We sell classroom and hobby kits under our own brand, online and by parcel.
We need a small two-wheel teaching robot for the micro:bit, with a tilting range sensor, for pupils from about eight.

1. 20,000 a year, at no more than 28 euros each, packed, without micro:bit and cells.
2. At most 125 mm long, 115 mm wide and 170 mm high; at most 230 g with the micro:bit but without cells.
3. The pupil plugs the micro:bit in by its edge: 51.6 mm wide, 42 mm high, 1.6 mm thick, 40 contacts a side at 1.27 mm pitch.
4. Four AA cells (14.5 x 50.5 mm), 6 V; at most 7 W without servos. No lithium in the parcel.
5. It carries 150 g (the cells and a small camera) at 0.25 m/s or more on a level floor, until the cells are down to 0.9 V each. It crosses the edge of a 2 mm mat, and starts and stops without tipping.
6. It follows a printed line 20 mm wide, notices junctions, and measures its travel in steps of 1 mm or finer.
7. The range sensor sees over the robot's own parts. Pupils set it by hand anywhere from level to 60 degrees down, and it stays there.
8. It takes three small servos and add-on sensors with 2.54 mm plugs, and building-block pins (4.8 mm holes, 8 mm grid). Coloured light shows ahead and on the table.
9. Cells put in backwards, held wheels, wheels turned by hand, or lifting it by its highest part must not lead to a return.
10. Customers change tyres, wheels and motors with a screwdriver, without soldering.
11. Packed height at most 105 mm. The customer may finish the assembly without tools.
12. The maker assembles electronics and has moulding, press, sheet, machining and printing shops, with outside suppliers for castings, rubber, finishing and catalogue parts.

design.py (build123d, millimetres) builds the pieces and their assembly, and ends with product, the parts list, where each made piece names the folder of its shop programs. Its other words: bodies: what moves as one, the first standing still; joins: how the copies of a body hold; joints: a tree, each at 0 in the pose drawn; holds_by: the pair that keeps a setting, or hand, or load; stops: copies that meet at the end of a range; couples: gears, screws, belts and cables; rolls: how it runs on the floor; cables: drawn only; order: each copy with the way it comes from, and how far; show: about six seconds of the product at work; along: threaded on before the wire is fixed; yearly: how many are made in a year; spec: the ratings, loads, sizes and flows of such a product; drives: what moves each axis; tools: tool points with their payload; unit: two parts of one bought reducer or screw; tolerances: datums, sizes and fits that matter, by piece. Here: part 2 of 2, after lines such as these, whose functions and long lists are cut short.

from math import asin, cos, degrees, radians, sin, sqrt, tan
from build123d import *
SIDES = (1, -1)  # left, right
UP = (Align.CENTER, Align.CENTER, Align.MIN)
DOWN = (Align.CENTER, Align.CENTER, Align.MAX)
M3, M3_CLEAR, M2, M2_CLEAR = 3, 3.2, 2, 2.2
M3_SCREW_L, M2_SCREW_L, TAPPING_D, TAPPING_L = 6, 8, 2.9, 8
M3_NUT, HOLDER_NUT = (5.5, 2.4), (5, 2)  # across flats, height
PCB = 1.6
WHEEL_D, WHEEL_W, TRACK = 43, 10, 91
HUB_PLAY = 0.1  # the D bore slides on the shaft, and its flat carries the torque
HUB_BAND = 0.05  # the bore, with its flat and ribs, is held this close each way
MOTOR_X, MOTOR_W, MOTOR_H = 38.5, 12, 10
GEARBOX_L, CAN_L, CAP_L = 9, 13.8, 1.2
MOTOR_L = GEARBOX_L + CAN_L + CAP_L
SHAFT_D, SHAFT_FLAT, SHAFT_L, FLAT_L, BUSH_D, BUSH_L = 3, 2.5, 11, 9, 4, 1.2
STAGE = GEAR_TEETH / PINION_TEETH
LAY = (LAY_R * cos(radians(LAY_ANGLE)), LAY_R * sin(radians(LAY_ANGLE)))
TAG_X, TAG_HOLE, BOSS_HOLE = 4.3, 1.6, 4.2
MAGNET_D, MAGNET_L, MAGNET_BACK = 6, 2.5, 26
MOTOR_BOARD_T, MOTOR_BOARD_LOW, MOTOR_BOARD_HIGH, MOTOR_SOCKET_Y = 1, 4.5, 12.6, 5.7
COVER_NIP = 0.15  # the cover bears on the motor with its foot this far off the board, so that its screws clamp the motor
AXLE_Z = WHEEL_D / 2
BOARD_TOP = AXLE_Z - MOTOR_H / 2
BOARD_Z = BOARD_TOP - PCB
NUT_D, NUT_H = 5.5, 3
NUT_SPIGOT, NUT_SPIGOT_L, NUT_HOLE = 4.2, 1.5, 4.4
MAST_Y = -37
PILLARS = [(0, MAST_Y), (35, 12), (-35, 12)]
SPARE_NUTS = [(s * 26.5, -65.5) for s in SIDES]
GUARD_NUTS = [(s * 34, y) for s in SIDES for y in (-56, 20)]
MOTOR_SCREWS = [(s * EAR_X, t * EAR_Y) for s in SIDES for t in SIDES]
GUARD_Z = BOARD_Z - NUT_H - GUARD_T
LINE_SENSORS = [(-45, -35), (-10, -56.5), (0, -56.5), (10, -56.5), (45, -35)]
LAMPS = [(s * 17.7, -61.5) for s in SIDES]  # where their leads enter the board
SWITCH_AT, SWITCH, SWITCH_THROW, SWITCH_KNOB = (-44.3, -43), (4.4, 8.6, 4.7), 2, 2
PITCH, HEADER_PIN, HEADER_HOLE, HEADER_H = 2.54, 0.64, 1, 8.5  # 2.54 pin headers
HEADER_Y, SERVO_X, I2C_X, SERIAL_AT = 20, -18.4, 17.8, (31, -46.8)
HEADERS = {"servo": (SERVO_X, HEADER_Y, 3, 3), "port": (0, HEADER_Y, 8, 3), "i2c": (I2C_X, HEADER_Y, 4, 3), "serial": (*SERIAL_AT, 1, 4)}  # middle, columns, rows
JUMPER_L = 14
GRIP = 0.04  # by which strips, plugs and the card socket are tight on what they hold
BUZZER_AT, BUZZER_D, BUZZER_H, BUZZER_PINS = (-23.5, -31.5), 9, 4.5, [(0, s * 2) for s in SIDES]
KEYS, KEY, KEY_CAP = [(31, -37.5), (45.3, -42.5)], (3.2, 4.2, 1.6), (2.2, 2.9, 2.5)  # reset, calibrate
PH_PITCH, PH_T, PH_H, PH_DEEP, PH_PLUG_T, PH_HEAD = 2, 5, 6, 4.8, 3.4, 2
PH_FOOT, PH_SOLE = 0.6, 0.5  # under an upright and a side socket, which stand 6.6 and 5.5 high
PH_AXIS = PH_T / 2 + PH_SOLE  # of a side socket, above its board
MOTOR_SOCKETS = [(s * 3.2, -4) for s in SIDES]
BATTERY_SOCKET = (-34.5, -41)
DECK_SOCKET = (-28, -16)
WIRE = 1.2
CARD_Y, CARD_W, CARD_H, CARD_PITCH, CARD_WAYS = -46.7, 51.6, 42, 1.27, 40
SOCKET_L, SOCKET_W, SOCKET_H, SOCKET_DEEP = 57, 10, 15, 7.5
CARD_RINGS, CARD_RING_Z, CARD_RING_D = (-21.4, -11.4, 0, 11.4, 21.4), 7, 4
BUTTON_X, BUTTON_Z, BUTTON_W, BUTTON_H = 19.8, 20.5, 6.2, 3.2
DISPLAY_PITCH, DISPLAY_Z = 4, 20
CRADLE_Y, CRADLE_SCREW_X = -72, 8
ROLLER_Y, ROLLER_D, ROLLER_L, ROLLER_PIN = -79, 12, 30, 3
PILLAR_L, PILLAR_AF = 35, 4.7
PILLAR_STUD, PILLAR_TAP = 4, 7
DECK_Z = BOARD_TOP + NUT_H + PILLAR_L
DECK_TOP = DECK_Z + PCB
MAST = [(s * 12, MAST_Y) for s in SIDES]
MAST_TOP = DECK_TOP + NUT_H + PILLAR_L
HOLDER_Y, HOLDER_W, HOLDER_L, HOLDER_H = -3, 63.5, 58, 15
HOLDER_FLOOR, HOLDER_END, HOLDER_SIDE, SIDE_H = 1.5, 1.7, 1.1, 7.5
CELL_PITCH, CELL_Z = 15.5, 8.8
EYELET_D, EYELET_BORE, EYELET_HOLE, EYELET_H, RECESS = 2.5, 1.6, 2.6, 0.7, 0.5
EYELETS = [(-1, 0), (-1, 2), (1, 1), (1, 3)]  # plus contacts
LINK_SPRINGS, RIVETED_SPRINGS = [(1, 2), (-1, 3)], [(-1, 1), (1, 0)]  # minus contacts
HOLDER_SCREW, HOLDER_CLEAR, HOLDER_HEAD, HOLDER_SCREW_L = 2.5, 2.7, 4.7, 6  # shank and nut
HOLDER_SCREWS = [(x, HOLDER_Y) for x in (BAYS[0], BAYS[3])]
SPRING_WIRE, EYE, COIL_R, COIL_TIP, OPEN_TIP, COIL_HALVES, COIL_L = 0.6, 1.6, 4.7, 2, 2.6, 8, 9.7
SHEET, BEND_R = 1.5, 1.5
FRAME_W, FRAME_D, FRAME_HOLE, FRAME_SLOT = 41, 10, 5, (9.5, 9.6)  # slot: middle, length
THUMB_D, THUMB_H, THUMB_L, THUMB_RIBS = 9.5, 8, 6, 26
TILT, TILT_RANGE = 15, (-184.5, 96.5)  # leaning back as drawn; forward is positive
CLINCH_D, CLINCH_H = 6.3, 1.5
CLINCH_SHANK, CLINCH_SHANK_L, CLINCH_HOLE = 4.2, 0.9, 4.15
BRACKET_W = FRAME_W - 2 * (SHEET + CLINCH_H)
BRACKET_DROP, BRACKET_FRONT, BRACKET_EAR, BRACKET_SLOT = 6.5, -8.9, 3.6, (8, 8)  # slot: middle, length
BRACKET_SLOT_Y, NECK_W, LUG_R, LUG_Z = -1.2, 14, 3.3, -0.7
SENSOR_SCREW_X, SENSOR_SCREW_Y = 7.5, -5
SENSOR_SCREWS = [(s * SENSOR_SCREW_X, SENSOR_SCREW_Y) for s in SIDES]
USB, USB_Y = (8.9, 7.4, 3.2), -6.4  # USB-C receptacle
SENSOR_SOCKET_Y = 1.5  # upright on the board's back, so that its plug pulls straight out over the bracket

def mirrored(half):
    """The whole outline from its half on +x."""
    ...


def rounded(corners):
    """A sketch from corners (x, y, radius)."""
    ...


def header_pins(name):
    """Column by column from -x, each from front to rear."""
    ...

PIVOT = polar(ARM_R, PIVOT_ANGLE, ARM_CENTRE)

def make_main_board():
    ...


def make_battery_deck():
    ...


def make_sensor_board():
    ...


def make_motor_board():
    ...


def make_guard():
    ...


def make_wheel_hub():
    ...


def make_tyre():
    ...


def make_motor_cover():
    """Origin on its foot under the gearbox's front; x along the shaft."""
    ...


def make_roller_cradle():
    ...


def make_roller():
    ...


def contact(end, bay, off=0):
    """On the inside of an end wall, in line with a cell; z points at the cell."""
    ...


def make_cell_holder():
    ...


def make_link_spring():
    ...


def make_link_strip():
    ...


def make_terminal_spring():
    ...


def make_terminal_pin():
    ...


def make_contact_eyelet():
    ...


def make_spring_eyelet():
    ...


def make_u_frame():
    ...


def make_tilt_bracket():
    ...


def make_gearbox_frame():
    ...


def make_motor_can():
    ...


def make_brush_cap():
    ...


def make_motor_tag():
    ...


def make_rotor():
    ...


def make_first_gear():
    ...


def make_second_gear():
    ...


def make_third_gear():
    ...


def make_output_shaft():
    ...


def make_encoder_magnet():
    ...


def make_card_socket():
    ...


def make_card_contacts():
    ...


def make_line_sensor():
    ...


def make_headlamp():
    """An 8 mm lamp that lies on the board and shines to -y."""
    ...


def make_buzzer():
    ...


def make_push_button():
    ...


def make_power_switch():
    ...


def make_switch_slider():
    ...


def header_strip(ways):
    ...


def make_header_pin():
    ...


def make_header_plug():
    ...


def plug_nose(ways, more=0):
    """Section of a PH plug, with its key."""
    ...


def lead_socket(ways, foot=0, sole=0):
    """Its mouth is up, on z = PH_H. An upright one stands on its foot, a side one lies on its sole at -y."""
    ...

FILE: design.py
def lead_plug(ways):
    """In the coordinates of its socket."""
    with BuildPart() as plug:
        extrude(Plane.XY.offset(PH_H) * plug_nose(ways, GRIP), amount=-PH_DEEP)
        with Locations((0, 0, PH_H)):
            Box(ways * PH_PITCH + 1.8, PH_PLUG_T + 0.8, PH_HEAD, align=UP)
        with Locations((0, 0, PH_H + PH_HEAD)):
            with GridLocations(PH_PITCH, 0, ways, 1):
                Hole(WIRE / 2 + 0.1, PH_HEAD)
    return plug.part


def make_usb_socket():
    width, length, height = USB
    with BuildPart() as socket:
        with BuildSketch(Plane.XZ.offset(length / 2)):
            with Locations((0, height / 2)):
                RectangleRounded(width, height, 1.2)
        extrude(amount=-length)
        with BuildSketch(Plane.XZ.offset(length / 2)):  # USB-C mouth 8.34 x 2.56 round its tongue
            with Locations((0, height / 2)):
                RectangleRounded(8.34, 2.56, 1)
                Rectangle(6.7, 0.7, mode=Mode.SUBTRACT)
        extrude(amount=-6.2, mode=Mode.SUBTRACT)
        with Locations(*[(s * 2, length / 2 - 0.7, height) for s in SIDES]):  # crimps of the shell
            Box(1.6, 1.4, 0.6, mode=Mode.SUBTRACT)
        with Locations(*[(s * 2, length / 2 - 2.8, height) for s in SIDES]):
            Cylinder(0.5, 0.3, mode=Mode.SUBTRACT)
    return socket.part


# ---------------------------------------------------------------- bought: micro:bit, its display side on z = 0 and its edge on y = 0

def make_coding_board():
    with BuildPart() as card:
        with BuildSketch():
            add(rounded(mirrored([(CARD_W / 2, 0, 0.5), (CARD_W / 2, CARD_H, 3)])))
            with Locations(*[(x, CARD_RING_Z) for x in CARD_RINGS]):
                Circle(CARD_RING_D / 2 + 0.5, mode=Mode.SUBTRACT)
        extrude(amount=-PCB)
        with Locations(*[(s * BUTTON_X, BUTTON_Z) for s in SIDES]):
            Box(BUTTON_W, BUTTON_W, BUTTON_H, align=UP)
            Cylinder(1.75, BUTTON_H + 1.3, align=UP)
            with GridLocations(4.4, 4.4, 2, 2):
                Cylinder(0.5, BUTTON_H + 0.6, align=UP)
        for x, y, size in ((0, 22, (10, 10, 3)), (14, 26, (7, 7, 0.9)), (-16, 24, (5, 5, 0.9)), (-8.5, 38.5, (4.5, 4.5, 2))):  # speaker, two controllers, reset button
            with Locations((x, y, -PCB)):
                Box(*size, align=DOWN)
    return card.part


def make_card_ring():
    with BuildPart() as ring:
        Cylinder(CARD_RING_D / 2 + 0.5, PCB, align=DOWN)
        Hole(CARD_RING_D / 2)
    return ring.part


def make_button_plate():
    with BuildPart() as plate:
        with BuildSketch():
            RectangleRounded(BUTTON_W, BUTTON_W, 0.4)
            Circle(1.85, mode=Mode.SUBTRACT)
            with GridLocations(4.4, 4.4, 2, 2):
                Circle(0.5, mode=Mode.SUBTRACT)
        extrude(amount=0.3)
    return plate.part


def make_display_lamp():
    with BuildPart() as lamp:
        Box(0.9, 1.7, 0.6, align=UP)
    return lamp.part


def open_box(width, depth, height, wall):
    """A socket on the card's back, open to +y."""
    with BuildPart() as box:
        Box(width, depth, height, align=(Align.CENTER, Align.MAX, Align.MAX))
        with Locations((0, 0, -wall)):
            Box(width - 2 * wall, depth - 1, height - 2 * wall, align=(Align.CENTER, Align.MAX, Align.MAX), mode=Mode.SUBTRACT)
    return box.part


# ---------------------------------------------------------------- bought: fasteners

def cross_recess(d, top):
    with BuildPart() as recess:
        with BuildSketch(Plane.XY.offset(top)):
            Rectangle(d, d / 4)
            Rectangle(d / 4, d)
        extrude(amount=-d / 2)
        with Locations((0, 0, top)):
            Cone(d / 5, d / 2, d / 2, align=DOWN, mode=Mode.INTERSECT)
    return recess.part


def pan_screw(d, length, head, height, point=0.3):
    with BuildPart() as screw:
        with BuildSketch(Plane.XZ):
            shank = [(0, -length, 0), (d / 2 - min(point, d / 2 - 0.3), -length, 0), (d / 2, point - length, 0), (d / 2, 0, 0)]
            add(rounded([*shank, (head / 2, 0, 0), (head / 2, height, height * 0.58), (0, height, 0)]))
        revolve()
        add(cross_recess(d, height), mode=Mode.SUBTRACT)
    return screw.part


def make_holder_screw():
    with BuildPart() as screw:
        Cylinder(HOLDER_SCREW / 2, HOLDER_SCREW_L, align=DOWN)
        Cone(HOLDER_SCREW / 2, HOLDER_HEAD / 2, (HOLDER_HEAD - HOLDER_SCREW) / 2, align=DOWN)
        add(cross_recess(HOLDER_SCREW, 0), mode=Mode.SUBTRACT)
    return screw.part


def hexagon(across, height, bevel):
    with BuildPart() as bar:
        Cylinder(0.58 * across, height, align=UP)
        chamfer(bar.edges().filter_by(GeomType.CIRCLE), bevel)
        with BuildSketch():
            RegularPolygon(across / 2, 6, major_radius=False)
        extrude(amount=height, mode=Mode.INTERSECT)
    return bar.part


def hexagon_nut(d, across, height):
    with BuildPart() as nut:
        add(hexagon(across, height, 0.35))
        Hole(d / 2)
    return nut.part


def make_pillar():
    with BuildPart() as pillar:
        add(hexagon(PILLAR_AF, PILLAR_L, 0.35))
        Cylinder(M3 / 2, PILLAR_STUD, align=DOWN)
        chamfer(pillar.edges().group_by(Axis.Z)[0], 0.3)
        with Locations((0, 0, PILLAR_L)):
            Hole(M3 / 2, PILLAR_TAP)
    return pillar.part


def collar_nut(d, height, shank, shank_l):
    with BuildPart() as nut:
        Cylinder(d / 2, height, align=UP)
        chamfer(nut.edges().group_by(Axis.Z)[-1], 0.15)
        Cylinder(shank / 2, shank_l, align=DOWN)
        Hole(M3 / 2)
    return nut.part


def make_nut_film():
    with BuildPart() as film:
        Cylinder(NUT_D / 2 - 0.15, 0.1, align=UP)
    return film.part


def make_thumb_screw():
    with BuildPart() as screw:
        Cylinder(THUMB_D / 2, THUMB_H, align=UP)
        chamfer(screw.edges().filter_by(GeomType.CIRCLE), 0.5)
        with PolarLocations(THUMB_D / 2, THUMB_RIBS):  # straight knurl
            Box(0.45, 0.45, THUMB_H, rotation=(0, 0, 45), align=UP, mode=Mode.SUBTRACT)
        Cylinder(M3 / 2, THUMB_L, align=DOWN)
        chamfer(screw.edges().group_by(Axis.Z)[0], 0.3)
    return screw.part


# ---------------------------------------------------------------- places

FLIP = Rot(0, 180, 0)
TURNS = [Rot(0, 0, 0), Rot(0, 0, 180)]  # the right drive is the left one turned round
MOTORS = [turn * Plane((MOTOR_X, 0, AXLE_Z), x_dir=(0, 1, 0), z_dir=(1, 0, 0)).location for turn in TURNS]
WHEELS = [motor * Pos(0, 0, TRACK / 2 - MOTOR_X) for motor in MOTORS]
MOTOR_BOARDS = [motor * Pos(0, 0, -MOTOR_L) * FLIP for motor in MOTORS]
MOTOR_PLUGS = [board * Pos(0, MOTOR_SOCKET_Y, MOTOR_BOARD_T + PH_AXIS) * Rot(-90, 0, 180) for board in MOTOR_BOARDS]
BOARD_PLUGS = [Pos(*at, BOARD_TOP + PH_FOOT) * Rot(0, 0, turn) for at, turn in zip([*MOTOR_SOCKETS, BATTERY_SOCKET], (90, -90, 180))]
DECK_PLUG = Plane((*DECK_SOCKET, DECK_Z - PH_AXIS), x_dir=(-1, 0, 0), z_dir=(0, -1, 0)).location
CARD = Plane((0, CARD_Y - PCB / 2, BOARD_TOP + SOCKET_H - SOCKET_DEEP), x_dir=(1, 0, 0), z_dir=(0, -1, 0)).location
HEAD = Pos(0, MAST_Y + PIVOT[0], MAST_TOP + PIVOT[1]) * Rot(-TILT, 0, 0)
SENSOR_AT = HEAD * Pos(0, BRACKET_FRONT, LUG_Z - SENSOR_SCREW_Y) * Rot(90, 0, 0)
SENSOR_PLUG = SENSOR_AT * Pos(0, SENSOR_SOCKET_Y, -PH_FOOT) * FLIP
HOLDER = Pos(0, HOLDER_Y, DECK_TOP)
HEADER_PLUG = Pos(I2C_X, HEADER_Y + PITCH, BOARD_TOP + PITCH)
SLIDER = Pos(SWITCH_AT[0], SWITCH_AT[1] + SWITCH_THROW / 2, BOARD_TOP + SWITCH[2] / 2)


def in_holder(places, off=0):
    return [HOLDER * contact(end, bay, off).location for end, bay in places]


def on_top(places, z=BOARD_TOP):
    return [Pos(x, y, z) for x, y in places]


def under(places, z=BOARD_Z):
    return [Pos(x, y, z) * FLIP for x, y in places]


if __name__ == "__main__":
    board_nut, pillar, thumb_screw = collar_nut(NUT_D, NUT_H, NUT_SPIGOT, NUT_SPIGOT_L), make_pillar(), make_thumb_screw()
    clinch_nut, nut_film = collar_nut(CLINCH_D, CLINCH_H, CLINCH_SHANK, CLINCH_SHANK_L), make_nut_film()
    screw, motor_screw, cradle_screw = pan_screw(M3, M3_SCREW_L, 5.6, 2.4), pan_screw(M2, M2_SCREW_L, 3.8, 1.65, 1.6), pan_screw(TAPPING_D, TAPPING_L, 5.5, 2.4, 2.3)
    holder_screw, holder_nut, sensor_nut = make_holder_screw(), hexagon_nut(HOLDER_SCREW, *HOLDER_NUT), hexagon_nut(M3, *M3_NUT)
    hub, tyre, cover, motor_board, magnet = make_wheel_hub(), make_tyre(), make_motor_cover(), make_motor_board(), make_encoder_magnet()
    gearbox, can, cap, tag, rotor, shaft = make_gearbox_frame(), make_motor_can(), make_brush_cap(), make_motor_tag(), make_rotor(), make_output_shaft()
    first_gear, second_gear, third_gear = make_first_gear(), make_second_gear(), make_third_gear()
    line_sensor, headlamp, header_pin, short_strip, long_strip = make_line_sensor(), make_headlamp(), make_header_pin(), header_strip(3), header_strip(8)
    upright_socket, side_socket, plug, push_button = lead_socket(2, foot=PH_FOOT), lead_socket(2, sole=PH_SOLE), lead_plug(2), make_push_button()
    link_spring, terminal_spring, terminal_pin = make_link_spring(), make_terminal_spring(), make_terminal_pin()
    contact_eyelet, spring_eyelet = make_contact_eyelet(), make_spring_eyelet()
    card_ring, button_plate, display_lamp = make_card_ring(), make_button_plate(), make_display_lamp()
    servo = [Pos(SERVO_X, HEADER_Y + k * PITCH, BOARD_TOP) for k in (-1, 0, 1)]
    port = [Pos(0, HEADER_Y + k * PITCH, BOARD_TOP) for k in (-1, 0, 1)]
    i2c = [Pos(I2C_X + (k - 1.5) * PITCH, HEADER_Y, BOARD_TOP) * Rot(0, 0, 90) for k in range(4)]
    half_wire = SPRING_WIRE / 2
    assembly = Compound(children=[
        Pos(0, 0, BOARD_Z) * make_main_board(),  # Main board-1
        *[p * board_nut for p in on_top(PILLARS + SPARE_NUTS) + under(GUARD_NUTS) + on_top(MAST, DECK_TOP)],  # Board nut
        *[p * nut_film for p in on_top(SPARE_NUTS, BOARD_TOP + NUT_H)],  # Nut film
        Pos(0, CARD_Y, BOARD_TOP) * make_card_socket(),  # Card socket-1
        Pos(0, CARD_Y, BOARD_TOP) * make_card_contacts(),  # Card contacts-1
        *[p * line_sensor for p in under(LINE_SENSORS)],  # Line sensor
        *[p * headlamp for p in on_top(LAMPS)],  # Headlamp
        Pos(*BUZZER_AT, BOARD_TOP) * make_buzzer(),  # Buzzer-1
        *[p * push_button for p in on_top(KEYS)],  # Push button
        Pos(*SWITCH_AT, BOARD_TOP) * make_power_switch(),  # Power switch-1
        SLIDER * make_switch_slider(),  # Switch slider-1
        *[p * short_strip for p in (servo[0], i2c[1])],  # Ground strip
        *[p * short_strip for p in (servo[1], i2c[0])],  # Supply strip
        *[p * short_strip for p in (servo[2], i2c[3])],  # Signal strip
        i2c[2] * short_strip,  # Clock strip-1
        port[0] * long_strip,  # Long ground strip-1
        port[1] * long_strip,  # Long supply strip-1
        port[2] * long_strip,  # Long signal strip-1
        Pos(*SERIAL_AT, BOARD_TOP) * Rot(0, 0, 90) * header_strip(4),  # Serial strip-1
        *[p * header_pin for name in HEADERS for p in on_top(header_pins(name))],  # Header pin
        *[p * upright_socket for p in BOARD_PLUGS],  # Upright socket
        *[p * side_socket for p in (*MOTOR_PLUGS, DECK_PLUG)],  # Side socket
        *[p * plug for p in (*BOARD_PLUGS, *MOTOR_PLUGS, DECK_PLUG)],  # Lead plug
        *[p * gearbox for p in MOTORS],  # Gearbox frame
        *[p * can for p in MOTORS],  # Motor can
        *[p * cap for p in MOTORS],  # Brush cap
        *[p * Pos(s * TAG_X, 0, -MOTOR_L) * tag for p in MOTORS for s in SIDES],  # Motor tag
        *[p * rotor for p in MOTORS],  # Rotor
        *[p * Pos(*LAY) * first_gear for p in MOTORS],  # First gear
        *[p * second_gear for p in MOTORS],  # Second gear
        *[p * Pos(*LAY) * third_gear for p in MOTORS],  # Third gear
        *[p * shaft for p in MOTORS],  # Output shaft
        *[p * Pos(0, 0, -MAGNET_BACK) * magnet for p in MOTORS],  # Encoder magnet
        *[p * motor_board for p in MOTOR_BOARDS],  # Motor board
        *[turn * Pos(MOTOR_X, 0, BOARD_TOP + COVER_NIP) * cover for turn in TURNS],  # Motor cover
        *[p * motor_screw for p in under(MOTOR_SCREWS)],  # Motor screw
        *[p * hub for p in WHEELS],  # Wheel hub
        *[p * tyre for p in WHEELS],  # Tyre
        Pos(0, CRADLE_Y, BOARD_Z) * make_roller_cradle(),  # Roller cradle-1
        Pos(0, ROLLER_Y, ROLLER_D / 2) * Rot(0, 90, 0) * make_roller(),  # Roller-1
        *[Pos(s * CRADLE_SCREW_X, CRADLE_Y, BOARD_TOP) * cradle_screw for s in SIDES],  # Cradle screw
        Pos(0, 0, GUARD_Z) * make_guard(),  # Guard-1
        *[p * screw for p in under(GUARD_NUTS, GUARD_Z) + on_top(PILLARS, DECK_TOP) + [SENSOR_AT * p for p in on_top(SENSOR_SCREWS, PCB)]],  # Screw
        *[p * pillar for p in on_top(PILLARS, BOARD_TOP + NUT_H) + on_top(MAST, DECK_TOP + NUT_H)],  # Pillar
        Pos(0, 0, DECK_Z) * make_battery_deck(),  # Battery deck-1
        HOLDER * make_cell_holder(),  # Cell holder-1
        *[p * holder_screw for p in on_top(HOLDER_SCREWS, DECK_TOP + HOLDER_FLOOR)],  # Holder screw
        *[p * holder_nut for p in under(HOLDER_SCREWS, DECK_Z)],  # Holder nut
        *[p * link_spring for p in in_holder(LINK_SPRINGS, -half_wire)],  # Link spring
        HOLDER * contact(1, 0, RECESS - HOLDER_END).location * make_link_strip(),  # Link strip-1
        *[p * terminal_spring for p in in_holder(RIVETED_SPRINGS, half_wire)],  # Terminal spring
        *[p * Rot(0, 0, 180) * terminal_pin for p in in_holder([(-1, 0), (-1, 1)], -half_wire)],  # Terminal pin
        *[p * contact_eyelet for p in in_holder(EYELETS)],  # Contact eyelet
        *[p * spring_eyelet for p in in_holder(RIVETED_SPRINGS, SPRING_WIRE)],  # Spring eyelet
        Pos(0, MAST_Y, MAST_TOP) * make_u_frame(),  # U-frame-1
        *[p * thumb_screw for p in on_top(MAST, MAST_TOP + SHEET) + [HEAD * Pos(s * FRAME_W / 2, 0, 0) * Rot(0, s * 90, 0) for s in SIDES]],  # Thumb screw
        HEAD * make_tilt_bracket(),  # Tilt bracket-1
        *[HEAD * Pos(s * BRACKET_W / 2, 0, 0) * Rot(0, s * 90, 0) * clinch_nut for s in SIDES],  # Pivot nut
        SENSOR_AT * make_sensor_board(),  # Sensor board-1
        *[SENSOR_AT * p * sensor_nut for p in under(SENSOR_SCREWS, -SHEET)],  # Sensor nut
        SENSOR_AT * Pos(0, USB_Y, PCB) * make_usb_socket(),  # USB socket-1
        SENSOR_PLUG * lead_socket(4, foot=PH_FOOT),  # Sensor socket-1
        SENSOR_PLUG * lead_plug(4),  # Sensor plug-1
        HEADER_PLUG * make_header_plug(),  # Header plug-1
        CARD * make_coding_board(),  # Coding board-1
        *[CARD * Pos(x, CARD_RING_Z) * card_ring for x in CARD_RINGS],  # Card ring
        *[CARD * Pos(s * BUTTON_X, BUTTON_Z, BUTTON_H) * button_plate for s in SIDES],  # Button plate
        *[CARD * Pos(0, DISPLAY_Z) * p * display_lamp for p in GridLocations(DISPLAY_PITCH, DISPLAY_PITCH, 5, 5)],  # Display lamp
        CARD * Pos(0, CARD_H + 0.8, -PCB) * open_box(7.5, 5.5, 2.7, 0.3),  # Card USB socket-1
        CARD * Pos(-18, CARD_H, -PCB) * open_box(8, 6, 5, 0.7),  # Card cell socket-1
    ])


# ---------------------------------------------------------------- product

def copies(name, *numbers):
    return [f"{name}-{n}" for n in numbers]


def put(names, way, travel):
    return {"put": [names] if isinstance(names, str) else names, "from": list(way), "travel": travel}


def point(place, x=0, y=0, z=0):
    return [round(v, 2) for v in (place * Pos(x, y, z)).position]


def axis_of(place):
    return [round(v, 4) for v in Plane(place).z_dir]


def made(folder, material, finish, **more):
    return {"folder": folder, "material": material, "finish": finish, **more}


def bought(name, material, finish, grams, **more):
    return {"bought": name, "material": material, "finish": finish, "grams": grams, **more}


def thread(male, start, end, d=M3, pitch=0.5):
    return {"male": male, "d": d, "pitch": pitch, "from": start, "to": end}


def motor_unit(n):
    return [f"{name}-{n}" for name in ("Gearbox frame", "Motor can", "Brush cap", "Rotor", "First gear", "Second gear", "Third gear", "Output shaft")] + copies("Motor tag", 2 * n - 1, 2 * n)


def drive_steps(n, side, s):
    """A motor with its socket board and magnet, then its cover."""
    inward = (-s, 0, 0)
    return [
        {"group": f"{side} socket board", "steps": [{"put": [f"Motor board-{n}"]}, put(f"Side socket-{n}", inward, 10)]},
        {"group": f"{side} motor", "steps": [{"put": motor_unit(n)}, put(f"@{side} socket board", inward, 15), put(f"Encoder magnet-{n}", inward, 10)]},
        put(f"@{side} motor", TOP, 25),
        put(f"Motor cover-{n}", TOP, 25),
        put(copies("Motor screw", 2 * n - 1, 2 * n), BELOW, 15)]


def wheel_steps(n, side, s):
    return [{"group": f"{side} wheel", "steps": [{"put": [f"Wheel hub-{n}"]}, put(f"Tyre-{n}", (s, 0, 0), 15)]}, put(f"@{side} wheel", (s, 0, 0), 20)]


def lead(start, end, way, finishes, bodies=("chassis", "chassis")):
    """Wires side by side. start, end: (plug, height of its back, pitch); way: (body, point, direction, step from wire to wire)."""
    out = []
    for k, finish in enumerate(finishes):
        n = k - (len(finishes) - 1) / 2
        between = [[body, [round(a + n * b, 2) for a, b in zip(at, step)], list(direction)] for body, at, direction, step in way]
        first = [bodies[0], point(start[0], n * start[2], 0, start[1]), axis_of(start[0])]
        last = [bodies[1], point(end[0], n * end[2], 0, end[1]), [-v for v in axis_of(end[0])]]
        out.append({"d": WIRE, "finish": finish, "through": [first, *between, last]})
    return out


TOP, BELOW, AHEAD, ACROSS = (0, 0, 1), (0, 0, -1), (0, -1, 0), [1, 0, 0]
DRIVES = [(1, "left", 1), (2, "right", -1)]
TRAIN = [("wheel", "Output shaft", 0), ("third gear", "Third gear", 1), ("second gear", "Second gear", 0), ("first gear", "First gear", 1), ("rotor", "Rotor", 0)]  # body, piece, on the lay pin
MOTOR = "N20 micro metal gear motor with 150:1 spur gearbox and rear shaft, 6 V, 160 rpm, 0.4 A stalled"
HEADER = "colour-coded pin header, 2.54 mm pitch, straight, 3 A"
CODING_BOARD = "BBC micro:bit V2 coding board, 3.3 V 0.1 W"
CARD_SOCKET = "micro:bit edge connector, 2 x 40 contacts at 1.27, upright"
POWER_SWITCH = "slide switch SK-12D07, angled, 1 pole 2 ways, 30 V 0.3 A"
CELL_HOLDER = "battery holder 4 x AA, open, 63.5 x 58 x 15, with solder pins and with ribs at the plus contacts against reversed cells, 6 V"
PLUG_BACK = PH_H + PH_HEAD - 0.5
MOTOR_WIRES = ["#c8201e plastic"] * 2
PIN_BLOCKS = {"servo": range(1, 10), "port": range(10, 34), "i2c": range(34, 46), "serial": range(46, 50)}

STRIPS = {"servo": ["Ground strip-1", "Supply strip-1", "Signal strip-1"], "port": ["Long ground strip-1", "Long supply strip-1", "Long signal strip-1"],
          "i2c": ["Supply strip-2", "Ground strip-2", "Clock strip-1", "Signal strip-2"], "serial": ["Serial strip-1"]}
CARD_COPIES = ["Coding board-1", "Card USB socket-1", "Card cell socket-1", *copies("Card ring", *range(1, 6)), *copies("Button plate", 1, 2), *copies("Display lamp", *range(1, 26))]
HOLDER_COPIES = ["Cell holder-1", "Link strip-1", *copies("Contact eyelet", 1, 2, 3, 4),
                 *[copy for name in ("Link spring", "Terminal spring", "Terminal pin", "Spring eyelet") for copy in copies(name, 1, 2)]]
SOLDERED = [*copies("Board nut", *range(1, 10)), "Card contacts-1", *copies("Line sensor", *range(1, 6)), *copies("Headlamp", 1, 2), "Power switch-1",
            "Buzzer-1", *copies("Push button", 1, 2), *copies("Upright socket", 1, 2, 3), *copies("Header pin", *range(1, 50))]
FACING = axis_of(SENSOR_AT)

product = {
    "name": "Teaching robot, AA version",
    "yearly": 20000,
    "pieces": {
        "Main board": made("main_board", "FR4", "black plastic"),
        "Battery deck": made("battery_deck", "FR4", "black plastic"),
        "Sensor board": made("sensor_board", "FR4", "black plastic"),
        "Motor board": made("motor_board", "FR4", "black plastic"),
        "Guard": made("guard", "acrylic", "frosted clear"),
        "Wheel hub": made("wheel_hub", "ABS", "white plastic"),
        "Tyre": made("tyre", "rubber NR", "black rubber"),
        "Motor cover": made("motor_cover", "ABS", "black plastic"),
        "Roller cradle": made("roller_cradle", "acetal (POM)", "white plastic"),
        "Roller": made("roller", "acetal (POM)", "white plastic"),
        "U-frame": made("u_frame", "aluminium 5052-H32", "black anodised"),
        "Tilt bracket": made("tilt_bracket", "aluminium 5052-H32", "black anodised"),
        "Gearbox frame": bought(MOTOR, "brass", "brass", 2.6),
        "Motor can": bought(MOTOR, "steel", "zinc steel", 3.6),
        "Brush cap": bought(MOTOR, "PA6", "black plastic", 0.2),
        "Motor tag": bought(MOTOR, "brass", "tin", 0.007),
        "Rotor": bought(MOTOR, "steel", "copper", 2),
        "First gear": bought(MOTOR, "steel", "steel", 0.17),
        "Second gear": bought(MOTOR, "steel", "steel", 0.2),
        "Third gear": bought(MOTOR, "steel", "steel", 0.2),
        "Output shaft": bought(MOTOR, "steel", "steel", 0.9),
        "Encoder magnet": bought("encoder ring magnet 6 x 1 x 2.5, eight poles, bonded ferrite", "ferrite", "dark grey plastic", 0.26),
        "Card socket": bought(CARD_SOCKET, "PA6-GF30", "black plastic", 8),
        "Card contacts": bought(CARD_SOCKET, "phosphor bronze", "tin", 0.48),
        "Line sensor": bought("reflective infrared sensor ITR20001, 20 mA", "PC", "black plastic", 0.3),
        "Headlamp": bought("RGB LED 8 mm, diffused, common anode, 20 mA", "epoxy", "#e4e4ea plastic", 0.7),
        "Buzzer": bought("magnetic buzzer 9 x 4.5, passive, 3 V 80 mA", "PBT-GF30", "black plastic", 0.6),
        "Push button": bought("tactile button 4.2 x 3.2 x 2.5, surface mount, 12 V 50 mA", "PA6", "#e6e4dc plastic", 0.05),
        "Power switch": bought(POWER_SWITCH, "steel", "nickel", 0.45),
        "Switch slider": bought(POWER_SWITCH, "PA6", "black plastic", 0.06),
        **{name: bought(HEADER, "PBT-GF30", finish, grams) for name, finish, grams in (
            ("Ground strip", "black plastic", 0.07), ("Supply strip", "#c8323c plastic", 0.07), ("Signal strip", "#6faa4a plastic", 0.07), ("Clock strip", "#2c66c8 plastic", 0.07),
            ("Long ground strip", "black plastic", 0.18), ("Long supply strip", "#c8323c plastic", 0.18), ("Long signal strip", "#6faa4a plastic", 0.18), ("Serial strip", "black plastic", 0.09))},
        "Header pin": bought(HEADER, "brass", "brass", 0.04),
        "Upright socket": bought("JST PH socket B2B-PH-SM4, 2 ways, 2 A", "PA6", "#efe6cf plastic", 0.25),
        "Side socket": bought("JST PH socket S2B-PH-SM4, 2 ways, 2 A", "PA6", "#efe6cf plastic", 0.25),
        "Sensor socket": bought("JST PH socket B4B-PH-SM4, 4 ways, 2 A", "PA6", "#efe6cf plastic", 0.4),
        "Lead plug": bought("JST PH plug PHR-2 with crimp contacts, 2 A", "PA6", "white plastic", 0.15),
        "Sensor plug": bought("JST PH plug PHR-4 with crimp contacts, 2 A", "PA6", "white plastic", 0.3),
        "Header plug": bought("crimp plug housing, 4 ways, 2.54 mm pitch, 3 A", "PBT-GF30", "black plastic", 0.6),
        "USB socket": bought("USB-C receptacle, 16 pins, top mount", "stainless steel 304", "nickel", 0.7),
        "Coding board": bought(CODING_BOARD, "FR4", "#23272b plastic", 7.8),
        "Card ring": bought(CODING_BOARD, "copper", "gold", 0.02),
        "Button plate": bought(CODING_BOARD, "steel", "nickel", 0.06),
        "Display lamp": bought(CODING_BOARD, "epoxy", "#efe6cf plastic", 0.002),
        "Card USB socket": bought(CODING_BOARD, "steel", "nickel", 0.3),
        "Card cell socket": bought(CODING_BOARD, "PA6", "#efe6cf plastic", 0.25),
        "Board nut": bought("surface-mount solder nut M3 x 3, tinned", "brass", "tin", 0.5, threads=[thread(False, [0, 0, NUT_H], [0, 0, -NUT_SPIGOT_L])]),
        "Nut film": bought("polyimide pick-up dot 5.2, self-adhesive", "PET", "#c8860f plastic", 0.003),  # PET stands for polyimide
        "Pillar": bought("male-female hexagon standoff M3 x 35 + 4, 4.7 across flats, brass", "brass", "brass", 5.4,
                         threads=[thread(True, [0, 0, 0], [0, 0, -PILLAR_STUD]), thread(False, [0, 0, PILLAR_L], [0, 0, PILLAR_L - PILLAR_TAP])]),
        "Thumb screw": bought("knurled thumb screw M3 x 6, head 9.5 x 8, nickel plated", "steel", "nickel", 4.6, threads=[thread(True, [0, 0, 0], [0, 0, -THUMB_L])]),
        "Cell holder": bought(CELL_HOLDER, "PP", "black plastic", 8.9),
        "Link spring": bought(CELL_HOLDER, "spring steel", "nickel", 0.28),
        "Terminal spring": bought(CELL_HOLDER, "spring steel", "nickel", 0.29),
        "Link strip": bought(CELL_HOLDER, "brass", "nickel", 0.38),
        "Terminal pin": bought(CELL_HOLDER, "brass", "nickel", 0.05),
        "Contact eyelet": bought(CELL_HOLDER, "brass", "nickel", 0.13),
        "Spring eyelet": bought(CELL_HOLDER, "brass", "nickel", 0.12),
        "Holder screw": bought("countersunk cross-head screw ISO 7046 M2.5 x 6, with locking patch", "steel", "zinc steel", 0.26, threads=[thread(True, [0, 0, -1.1], [0, 0, -HOLDER_SCREW_L], HOLDER_SCREW, 0.45)]),
        "Holder nut": {"bought": "ISO4032 M2.5"},
        "Sensor nut": {"bought": "ISO4032 M3"},
        "Screw": {"bought": "ISO7045 M3x6"},  # with a locking patch on the thread
        "Motor screw": {"bought": "TAPPING 2x8"},
        "Cradle screw": {"bought": "TAPPING 2.9x8"},
        "Pivot nut": {"bought": "CLINCH M3"},
    },
    "bodies": {
        "chassis": ["Main board-1"],
        **{f"{side} {body}": [f"{piece}-{n}"] for n, side, s in DRIVES for body, piece, lay in TRAIN[1:4]},
        **{f"{side} wheel": [f"Output shaft-{n}", f"Wheel hub-{n}", f"Tyre-{n}"] for n, side, s in DRIVES},
        **{f"{side} rotor": [f"Rotor-{n}", f"Encoder magnet-{n}"] for n, side, s in DRIVES},
        "roller": ["Roller-1"],
        "head": ["Tilt bracket-1", "Sensor board-1", "USB socket-1", "Sensor socket-1", "Sensor plug-1", *copies("Pivot nut", 1, 2), *copies("Screw", 8, 9), *copies("Sensor nut", 1, 2),
                 *copies("Thumb screw", 3, 4)],  # they hold still in the pivot nuts, and are eased to tilt the head
        "slider": ["Switch slider-1"],
    },
    "joins": [
        *[[name, "Main board-1", "solder"] for name in SOLDERED],
        *[[name, "Battery deck-1", "solder"] for name in ("Board nut-10", "Board nut-11", "Side socket-3", "Terminal pin-1", "Terminal pin-2")],
        *[[name, "Sensor board-1", "solder"] for name in ("USB socket-1", "Sensor socket-1")],
        *[[name, f"Motor board-{n}", "solder"] for n in (1, 2) for name in (f"Side socket-{n}", *copies("Motor tag", 2 * n - 1, 2 * n))],
        *[[f"Nut film-{n}", f"Board nut-{n + 3}", "glue"] for n in (1, 2)],
        *[[f"Lead plug-{n}", f"Upright socket-{n}", "press"] for n in (1, 2, 3)],
        *[[f"Lead plug-{n + 3}", f"Side socket-{n}", "press"] for n in (1, 2, 3)],
        ["Sensor plug-1", "Sensor socket-1", "press"],  # all PH plugs hold by their contacts and a friction lock, and pull out by hand
        ["Roller-1", "Roller cradle-1", "snap"],
        *[[strip, f"Header pin-{n}", "press"] for name, pins in PIN_BLOCKS.items() for strip, n in zip(STRIPS[name], pins[::3] if name == "i2c" else pins)],
        *[["Header plug-1", f"Header pin-{n}", "press"] for n in PIN_BLOCKS["i2c"][2::3]],  # its contact springs grip the pins
        ["Coding board-1", "Card socket-1", "press"],  # the contact springs grip the card, which pulls out by hand
        *[[name, "Coding board-1", "press" if name.startswith("Button") else "solder"] for name in CARD_COPIES[1:]],  # the rings are plating, and the plates are staked
        *[[f"{a}-{n}", f"{b}-{n}", "press"] for n in (1, 2) for a, b in (("Encoder magnet", "Rotor"), ("Wheel hub", "Output shaft"))],
        *[[f"Tyre-{n}", f"Wheel hub-{n}", "press"] for n in (1, 2)],  # stretched over the rim's ridge
        *[[f"Pivot nut-{n}", "Tilt bracket-1", "press"] for n in (1, 2)],  # clinched: the sheet flows into the shank's groove
    ],
    "joints": [
        *[{"name": f"{side} {body}", "type": "hinge", "on": "chassis", "moves": f"{side} {body}", "axis": ACROSS,
           "at": point(MOTORS[n - 1], lay * LAY[0], lay * LAY[1], TRACK / 2 - MOTOR_X if body == "wheel" else -GEARBOX_L / 2)} for n, side, s in DRIVES for body, piece, lay in TRAIN],
        {"name": "roller", "type": "hinge", "on": "chassis", "moves": "roller", "at": [0, ROLLER_Y, ROLLER_D / 2], "axis": ACROSS},
        {"name": "sensor tilt", "type": "hinge", "on": "chassis", "moves": "head", "at": point(HEAD), "axis": ACROSS, "range": list(TILT_RANGE), "holds_by": ["Thumb screw-3", "U-frame-1"]},
        {"name": "power", "type": "slide", "on": "chassis", "moves": "slider", "at": point(SLIDER), "axis": [0, 1, 0], "range": [-SWITCH_THROW, 0], "holds_by": ["Switch slider-1", "Power switch-1"]},
    ],
    "stops": [
        *[{"joint": "sensor tilt", "at": angle, "between": ["Sensor board-1", "U-frame-1"]} for angle in TILT_RANGE],
        *[{"joint": "power", "at": travel, "between": ["Switch slider-1", "Power switch-1"]} for travel in (-SWITCH_THROW, 0)],
    ],
    "couples": [{"follows": f"{side} {fast[0]}", "drive": f"{side} {slow[0]}", "ratio": -STAGE, "between": [f"{fast[1]}-{n}", f"{slow[1]}-{n}"], "unit": True}
                for n, side, s in DRIVES for slow, fast in zip(TRAIN, TRAIN[1:])],
    "rolls": {"along": [0, -1, 0], "wheels": [["left wheel", "Tyre-1"], ["right wheel", "Tyre-2"], ["roller", "Roller-1"]]},
    "drives": [{"joint": f"{side} wheel", "by": [f"Motor can-{n}", f"Output shaft-{n}"], "rated": 0.02, "peak": 0.06, "speed": 800, "brake": False}
               for n, side, s in DRIVES],  # on 5 V: 133 rpm or 0.3 m/s; the peak is the stall torque
    # Nothing stands behind the axle, and with the full load the nose lifts at 2.5 m/s2: the controller ramps starts, stops and reversals at 1.5 m/s2
    # A stalled motor turns 1.7 W into heat: the controller cuts a drive whose magnet has stood still for 0.5 s, and keeps it off for 5 s
    "tools": [{"on": "Cell holder-1", "at": [0, HOLDER_Y, DECK_TOP + CELL_Z], "payload_kg": 0.15}],
    # FEED, 3.5 to 6 V, 2 A at most (1.6 A to VBAT and 0.4 A to +3V3): four AA cells, holder pins, deck fuse, battery lead with 2 A plugs, reverse-polarity transistor.
    # VBAT, 3.5 to 6 V, limited to 1.6 A by a power switch chip on FEED: the 5 V converters, which take 5.5 W at most (0.9 A from fresh cells, 1.57 A from flat ones), and SERVO.
    # SERVO, limited to 1.3 A by a second such chip on VBAT: the three servo ports. It is shed while VBAT is under 3.5 V, so that blocked servos cannot starve the wheels.
    # +5V, 0.91 A: step-up and step-down converters on VBAT, 83 % together; two stalled motors 0.67 A, four underside lamps 0.24 A. A 5.6 V, 3 W Zener diode takes what wheels that are turned by hand feed back.
    # +3V3, 0.4 A: step-down converter on FEED; controller, headlamps, buzzer, sensors, and the micro:bit behind a diode, so that on USB it feeds only itself.
    # Each motor, 15 ohm or 0.33 A at most on 5 V: its ZXBM5210 bridge (0.5 A) on the main board, red two-wire lead (2 A, pin 1 to pin 1, the same on both sides), socket board on its tags. The shorted bridge is the brake.
    # Each encoder: two-channel Hall latch on the main board under the rotor's magnet, four cycles a turn in quadrature, to a timer of the controller; no cable.
    # Line and light sensors: converter inputs of the controller, on the main board. Range sensor, 3.3 V, 0.15 A: four-wire lead to the I2C header.
    # There is no stop button and no fan: the slide switch, with 0.03 mA, turns off VBAT and +3V3, and so the drives with all else.
    "cables": [
        *lead((MOTOR_PLUGS[0], PLUG_BACK, PH_PITCH), (BOARD_PLUGS[0], PLUG_BACK, PH_PITCH), [
            ("chassis", (13.5, -7, 44), (0.2, -1, 0), (0, 0, 1.4)),
            ("chassis", (9, -16, 39), (-1, 0, -0.6), (0, -1.4, 0)),
            ("chassis", (3.2, -9, 34), (0, 1, -0.4), (0, -0.5, -1.3))], MOTOR_WIRES),
        *lead((MOTOR_PLUGS[1], PLUG_BACK, PH_PITCH), (BOARD_PLUGS[1], PLUG_BACK, PH_PITCH), [
            ("chassis", (-3.5, 2.5, 44), (1, 0, 0), (0, -1.4, 0)),
            ("chassis", (5, -2, 41.5), (0, -1, -0.6), (0, -0.8, 1.3)),
            ("chassis", (0, -4.5, 35.5), (-1, 0, -0.7), (0, -1.4, 0))], MOTOR_WIRES),
        *lead((DECK_PLUG, PLUG_BACK, -PH_PITCH), (BOARD_PLUGS[2], PLUG_BACK, PH_PITCH), [
            ("chassis", (-33.5, -29, 52), (-1, -0.7, 0), (0.8, -1.1, 0)),
            ("chassis", (-38, -35.5, 50), (-0.1, -0.7, -1), (0.6, -1.1, 0.6)),
            ("chassis", (-36, -39.5, 38), (0.15, -0.1, -1), (0, -1.4, 0))], ["black plastic", "#d8281e plastic"]),
        *lead((SENSOR_PLUG, PLUG_BACK, PH_PITCH), (HEADER_PLUG, JUMPER_L - 0.5, PITCH), [
            ("head", point(HEAD, 0, 6, 5), axis_of(SENSOR_PLUG), (-1.3, 0, 0)),
            ("chassis", (5.5, -13, 127), (0.1, 1, -0.3), (-1.2, 0, -0.5)),
            ("chassis", (-3, -6, 125), (-1, 0, -0.3), (0, -1.3, 0)),
            ("chassis", (-20, -17, 110), (-0.4, -0.1, -1), (-0.6, -1.2, 0)),
            ("chassis", (-23, -12, 94), (-0.1, 0.5, -1), (-0.6, -1.1, -0.4)),
            ("chassis", (-28, 1, 78), (-0.5, 0.8, -0.8), (-0.9, -0.8, -0.3)),
            ("chassis", (-34.5, 9, 69), (-0.3, 0, -1), (-1.3, 0, 0)),
            ("chassis", (-35.5, 3, 65.5), (0, -1, -0.2), (-1.3, 0, 0)),
            ("chassis", (-35.5, -3, 61.5), (0, 0, -1), (-1.3, 0, 0)),
            ("chassis", (-35.5, 2, 57.6), (0, 1, 0), (-1.3, 0, 0)),
            ("chassis", (-36, 12.5, 59.8), (0, 1, 0), (-1.3, 0, 0)),
            ("chassis", (-36, 25, 51), (0.2, 0.2, -1), (-1.3, 0, -0.3)),
            ("chassis", (-18, 26, 43), (1, 0, 0), (0, 1.3, 0)),
            ("chassis", (5, 23, 44), (1, 0, 0), (0, 0, 1.3))], ["#e0401e plastic", "black plastic", "#1e3ca0 plastic", "#3cb482 plastic"], ("head", "chassis")),
    ],
    "order": [
        {"put": ["Main board-1"]},
        put(copies("Board nut", 1, 2, 3, 4, 5) + copies("Upright socket", 1, 2, 3) + copies("Push button", 1, 2) + copies("Headlamp", 1, 2) + ["Buzzer-1"], TOP, 15),
        put(copies("Nut film", 1, 2), TOP, 5),
        put(copies("Board nut", 6, 7, 8, 9), BELOW, 15),
        put(["Power switch-1", "Switch slider-1"], TOP, 15),  # its rear lug is soldered before a line sensor stands beside it
        put(copies("Line sensor", 1, 2, 3, 4, 5), BELOW, 15),
        put(["Card socket-1", "Card contacts-1"], TOP, 15),
        *[put(STRIPS[name] + copies("Header pin", *pins), TOP, 15) for name, pins in PIN_BLOCKS.items()],
        *[step for drive in DRIVES for step in drive_steps(*drive)],
        put(copies("Lead plug", 1, 2, 4, 5), TOP, 15),
        {"group": "nose", "steps": [{"put": ["Roller cradle-1"]}, put("Roller-1", BELOW, 15)]},
        put("@nose", BELOW, 20),
        put(copies("Cradle screw", 1, 2), TOP, 15),
        put("Guard-1", BELOW, 20),
        put(copies("Screw", 1, 2, 3, 4), BELOW, 15),
        *[step for drive in DRIVES for step in wheel_steps(*drive)],
        put(copies("Pillar", 1, 2, 3), TOP, 30),
        {"group": "deck", "steps": [
            {"put": ["Battery deck-1"]},
            put(copies("Board nut", 10, 11), TOP, 10),
            put("Side socket-3", BELOW, 10),
            put(HOLDER_COPIES, TOP, 20),
            put(copies("Holder screw", 1, 2), TOP, 25),
            put(copies("Holder nut", 1, 2), BELOW, 10),
            put("Lead plug-6", AHEAD, 20)]},  # the battery lead hangs from the deck until that is screwed on
        put("@deck", TOP, 30),
        put(copies("Screw", 5, 6, 7), TOP, 25),
        put("Lead plug-3", TOP, 8),
        put(CARD_COPIES, TOP, 50),
        put(copies("Pillar", 4, 5), TOP, 25),
        put("U-frame-1", TOP, 15),
        put(copies("Thumb screw", 1, 2), TOP, 40),
        {"group": "sensor", "steps": [
            {"put": ["Sensor board-1"]},
            put("USB socket-1", FACING, 10),
            put("Sensor socket-1", [-v for v in FACING], 10)]},
        {"group": "head", "steps": [
            {"put": ["Tilt bracket-1"]},
            *[put(f"Pivot nut-{n}", (s, 0, 0), 10) for n, side, s in DRIVES],
            put("@sensor", FACING, 20),
            put(copies("Screw", 8, 9), FACING, 15),
            put(copies("Sensor nut", 1, 2), [-v for v in FACING], 20)]},
        put("@head", AHEAD, 30),
        *[put(f"Thumb screw-{n + 2}", (s, 0, 0), 15) for n, side, s in DRIVES],
        put("Sensor plug-1", axis_of(SENSOR_PLUG), 15),  # the sensor lead comes last, with both its ends
        {"put": ["Header plug-1"], "path": [[0, 0, 8], [0, 15, 0]]},
    ],
    "show": [
        {"light": True, "seconds": 0.4},
        {"move": {"roll": 140}, "seconds": 1.6},
        {"move": {"sensor tilt": 60}, "seconds": 0.9},
        {"move": {"sensor tilt": -85}, "seconds": 1.2},
        {"move": {"sensor tilt": 0}, "seconds": 0.7},
        {"move": {"roll": 0}, "seconds": 1.6},
    ],
    "tolerances": {"Wheel hub": {"features": [{"at": [0, -(SHAFT_D + HUB_PLAY) / 2, 0], "size": [-HUB_BAND, HUB_BAND]}]}},
    "spec": {"grams": 202, "size": [103, 113, 152], "volts": 6, "watts": 7},
}
